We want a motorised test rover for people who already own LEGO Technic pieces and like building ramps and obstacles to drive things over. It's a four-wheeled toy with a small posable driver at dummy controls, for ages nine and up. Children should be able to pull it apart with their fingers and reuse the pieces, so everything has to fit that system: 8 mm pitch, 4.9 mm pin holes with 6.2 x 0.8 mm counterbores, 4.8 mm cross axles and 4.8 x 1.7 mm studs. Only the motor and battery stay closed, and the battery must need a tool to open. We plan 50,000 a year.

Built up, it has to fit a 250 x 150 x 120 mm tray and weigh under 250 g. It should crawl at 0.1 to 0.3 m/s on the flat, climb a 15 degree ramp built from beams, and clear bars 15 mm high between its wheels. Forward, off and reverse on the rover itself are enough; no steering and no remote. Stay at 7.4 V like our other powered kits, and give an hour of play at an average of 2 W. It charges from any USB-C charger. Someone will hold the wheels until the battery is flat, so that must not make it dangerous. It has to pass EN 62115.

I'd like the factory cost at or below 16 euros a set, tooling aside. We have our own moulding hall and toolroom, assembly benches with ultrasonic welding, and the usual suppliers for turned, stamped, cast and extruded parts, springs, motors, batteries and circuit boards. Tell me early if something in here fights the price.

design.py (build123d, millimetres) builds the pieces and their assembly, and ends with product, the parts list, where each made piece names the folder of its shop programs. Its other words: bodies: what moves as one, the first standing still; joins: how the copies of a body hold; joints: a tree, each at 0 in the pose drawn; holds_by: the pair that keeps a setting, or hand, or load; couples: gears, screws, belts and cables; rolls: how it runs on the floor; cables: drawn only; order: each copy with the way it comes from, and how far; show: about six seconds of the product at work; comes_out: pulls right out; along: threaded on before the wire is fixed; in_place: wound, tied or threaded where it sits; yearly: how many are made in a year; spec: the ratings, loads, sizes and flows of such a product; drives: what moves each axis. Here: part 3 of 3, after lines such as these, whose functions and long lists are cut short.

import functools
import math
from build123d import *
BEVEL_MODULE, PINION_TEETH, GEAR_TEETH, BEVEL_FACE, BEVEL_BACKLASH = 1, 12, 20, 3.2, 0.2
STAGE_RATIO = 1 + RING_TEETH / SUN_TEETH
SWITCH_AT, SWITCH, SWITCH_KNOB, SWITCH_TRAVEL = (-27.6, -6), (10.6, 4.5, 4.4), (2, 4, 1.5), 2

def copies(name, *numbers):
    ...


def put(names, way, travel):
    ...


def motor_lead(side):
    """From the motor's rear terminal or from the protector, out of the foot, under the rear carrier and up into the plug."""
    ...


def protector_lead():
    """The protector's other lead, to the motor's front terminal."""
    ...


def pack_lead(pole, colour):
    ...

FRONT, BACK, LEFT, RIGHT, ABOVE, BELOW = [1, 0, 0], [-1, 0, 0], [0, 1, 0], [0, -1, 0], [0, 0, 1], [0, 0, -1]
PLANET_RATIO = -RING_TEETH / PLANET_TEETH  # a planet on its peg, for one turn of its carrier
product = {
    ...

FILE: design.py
    "couples": [
        *[{"follows": "cross shaft", "drive": "rear axle", "between": [f"Half bush-{n}", f"Belt wheel-{n}"], "belt": f"Belt-{n}"} for n in (1, 2)],
        *[{"follows": "front axle", "drive": "cross shaft", "between": [f"Belt wheel-{n}", f"Half bush-{n}"], "belt": f"Belt-{n}"} for n in (3, 4)],
        {"follows": "motor output", "drive": "cross shaft", "ratio": -GEAR_TEETH / PINION_TEETH, "between": ["Bevel pinion-1", "Bevel gear-1"]},
        *[{"follows": f"planet {n}", "drive": "motor output", "ratio": PLANET_RATIO, "between": [f"Planet gear-{n}", "Motor nose-1"]} for n in (4, 5, 6)],
        {"follows": "first carrier", "drive": "planet 4", "ratio": STAGE_RATIO / PLANET_RATIO, "between": ["First carrier-1", "Planet gear-4"]},
        *[{"follows": f"planet {n}", "drive": "first carrier", "ratio": PLANET_RATIO, "between": [f"Planet gear-{n}", "Motor nose-1"]} for n in (1, 2, 3)],
        {"follows": "rotor", "drive": "planet 1", "ratio": STAGE_RATIO / PLANET_RATIO, "between": ["Sun gear-1", "Planet gear-1"]},
    ],
    # One motor drives both axles through 25 x 1.67 x 2.82 = 118 to 1, at about 50% efficiency. The speed is that without load, with 6.8 V of the 7.4 at the motor.
    # A belt pulls about 3 N a strand and passes 5.5 N, so the two belts of either axle alone carry the peak of 0.12 N m.
    # The driver's current limit lets the motor stall at about 0.18 N m, before all four belts would slip at 0.24.
    "drives": [{"joint": "rear axle", "by": ["Motor can-1", "Motor rotor-1"], "rated": 0.1, "peak": 0.12, "speed": 370, "brake": False}],
    "rolls": {"along": FRONT, "wheels": [["rear axle", "Wheel-1"], ["front axle", "Wheel-3"]], "driven_by": "rear axle"},
    # Supply: 7.4 V from the pack through Pack plug-1, a 0.75 A resettable fuse and the switch to a DRV8848 bridge (1 A).
    # Switch: forward (to the right), off, reverse. Its contact carries the bridge's supply, so at off the bridge, socket and lead are dead.
    # Motor: 0.18 A running free, 0.33 A rated, held to 0.47 A by the bridge when stalled (1.5 W), through Plug-1, the lead and the
    # protector, which lies on the can and opens at 75 C whatever the current.
    # The lead is one two-core ribbon, drawn as its two cores
    # Charging: 5 V 0.55 A from the USB-C socket to an SLM6800, which gives 8.4 V 0.3 A, ends the charge, lights the lamp and reads
    # the thermistor in the pack through the white core. While a charger is plugged in, the bridge is held asleep.
    "cables": [motor_lead(-1), motor_lead(1), protector_lead(), pack_lead(1, "red"), pack_lead(0, "black"), pack_lead(-1, "white")],
    "order": [
        # The nose stands on its face and is filled like a cup: each carrier goes in before its planets, which drop on their pegs inside the ring.
        {"put": ["Motor nose-1"]}, put("Output carrier-1", BELOW, 35), put(copies("Planet gear", 4, 5, 6), BELOW, 20),
        put("First carrier-1", BELOW, 20), put(copies("Planet gear", 1, 2, 3), BELOW, 16), put("Thrust plate-1", BELOW, 14),
        # The finished lead is soldered to the bare motor. The shell goes on over it, its plug passing through the open foot.
        {"group": "motor", "steps": [{"put": ["Motor can-1", "Motor rotor-1"]}, put("Sun gear-1", ABOVE, 12), put("Thermal protector-1", LEFT, 10)]},
        put("@motor", BELOW, 22), put("Motor shell-1", BELOW, 32), put("Strain relief-1", BELOW, 8),
        {"group": "foot", "steps": [{"put": ["Motor foot-1"]}, put("Motor pad-1", ABOVE, 8)]}, put("@foot", BELOW, 12),
        put(copies("Pin", 1, 2), RIGHT, 12), put(copies("Pin", 3, 4), LEFT, 12), put("Beam 5-1", RIGHT, 12), put("Beam 5-2", LEFT, 12),
        put("Centre frame-1", ABOVE, 55),
        put(copies("Pin", 5, 6, 7, 8), RIGHT, 12), put(copies("Pin", 9, 10, 11, 12), LEFT, 12), put("L-beam-2", RIGHT, 12), put("L-beam-4", LEFT, 12),
        put(copies("Pin", 13, 14), BACK, 12), put(copies("Blue pin", 1, 2), FRONT, 12), put("Axle carrier-1", BACK, 40), put("Axle carrier-2", FRONT, 40),
        put("Short axle-1", ABOVE, 12), put("Gear bracket-1", ABOVE, 20), put("Bevel pinion-1", ABOVE, 20), put("Bevel gear-1", ABOVE, 20), put("Cross shaft-1", RIGHT, 50),
        put("Half bush-1", RIGHT, 25), put("Half bush-2", LEFT, 25),
        # The rear axle goes into its carrier first. Pulleys, belts and rear rails follow over its ends, and come off that way to change a belt.
        put("Rear axle-1", RIGHT, 80), put("Belt wheel-1", RIGHT, 35), put("Belt wheel-2", LEFT, 35), put("Half bush-5", RIGHT, 30), put("Half bush-6", LEFT, 30),
        {"put": copies("Belt", 1, 2), "in_place": "wound"},  # the endless belts are stretched over the ends of both shafts
        put("L-beam-1", RIGHT, 28), put("L-beam-3", LEFT, 28), put("Half bush-3", RIGHT, 10), put("Half bush-4", LEFT, 10),
        put("Front axle-1", RIGHT, 100), put("Belt wheel-3", RIGHT, 30), put("Belt wheel-4", LEFT, 30),
        {"put": copies("Belt", 3, 4), "in_place": "wound"},
        put(copies("Bush", 1, 3), RIGHT, 30), put(copies("Bush", 2, 4), LEFT, 30), put("Bush-5", RIGHT, 20), put("Bush-6", LEFT, 20),
        put(copies("Wheel", 1, 3), RIGHT, 15), put(copies("Wheel", 2, 4), LEFT, 15),
        put(copies("Pin", 15, 16, 17, 18), ABOVE, 12), put(copies("Tail beam", 1, 2), ABOVE, 12), put(copies("Stud pin", 1, 2, 3, 4), ABOVE, 12),
        {"group": "battery unit", "steps": [
            {"put": ["Driver board-1"]},
            put(["Motor socket-1", "Pack socket-1", "Charge socket-1"], ABOVE, 10), put(["Switch body-1", "Switch knob-1"], ABOVE, 10),
            put("Battery base-1", BELOW, 10), put("Battery case-1", ABOVE, 20),
            put("Foam tape-1", ABOVE, 15), put("Battery pack-1", ABOVE, 15), put("Pack plug-1", ABOVE, 12), put("Battery lid-1", ABOVE, 20), put(copies("Box screw", 1, 2), BELOW, 15)]},
        put("@battery unit", ABOVE, 25), put("Plug-1", RIGHT, 8),
        put(["Pin-19", "Long pin-1"], ABOVE, 12), put("Beam 3-1", ABOVE, 20), put("Beam 3-2", ABOVE, 12), put(["Pin-20", "Long pin-2"], ABOVE, 20), put("Seat block-1", ABOVE, 12),
        put("Short axle-2", FRONT, 12), put("Console post-1", FRONT, 20), put(copies("Stud pin", 5, 6, 7) + ["Red stud pin-1"], ABOVE, 12),
        put("Seat-1", ABOVE, 8), put(copies("Lever base", 1, 2), ABOVE, 8), put(copies("Lever", 1, 2), ABOVE, 8),
        put("Console-1", ABOVE, 8), put("Console tile-1", ABOVE, 8),
        {"group": "figure", "steps": [
            {"put": ["Hips-1"]}, put("Left leg-1", LEFT, 10), put("Right leg-1", RIGHT, 10), put("Torso-1", ABOVE, 8),
            put("Left arm-1", LEFT, 8), put("Right arm-1", RIGHT, 8), put(copies("Hand", 1, 2), FRONT, 8),
            put("Head-1", ABOVE, 8), put("Helmet-1", ABOVE, 14), put("Visor-1", FRONT, 12)]},
        put("@figure", ABOVE, 25),
    ],
    "show": [
        {"move": {"switch": -SWITCH_TRAVEL}, "seconds": 0.4}, {"move": {"rear axle": 400}, "seconds": 2.4, "steady": True},
        {"move": {"switch": SWITCH_TRAVEL}, "seconds": 0.5}, {"move": {"rear axle": 0}, "seconds": 2.4, "steady": True}, {"move": {"switch": 0}, "seconds": 0.3},
    ],
    "spec": {"grams": 215, "volts": 7.4, "watts": 2, "run_hours": 1, "use": "toy"},
}
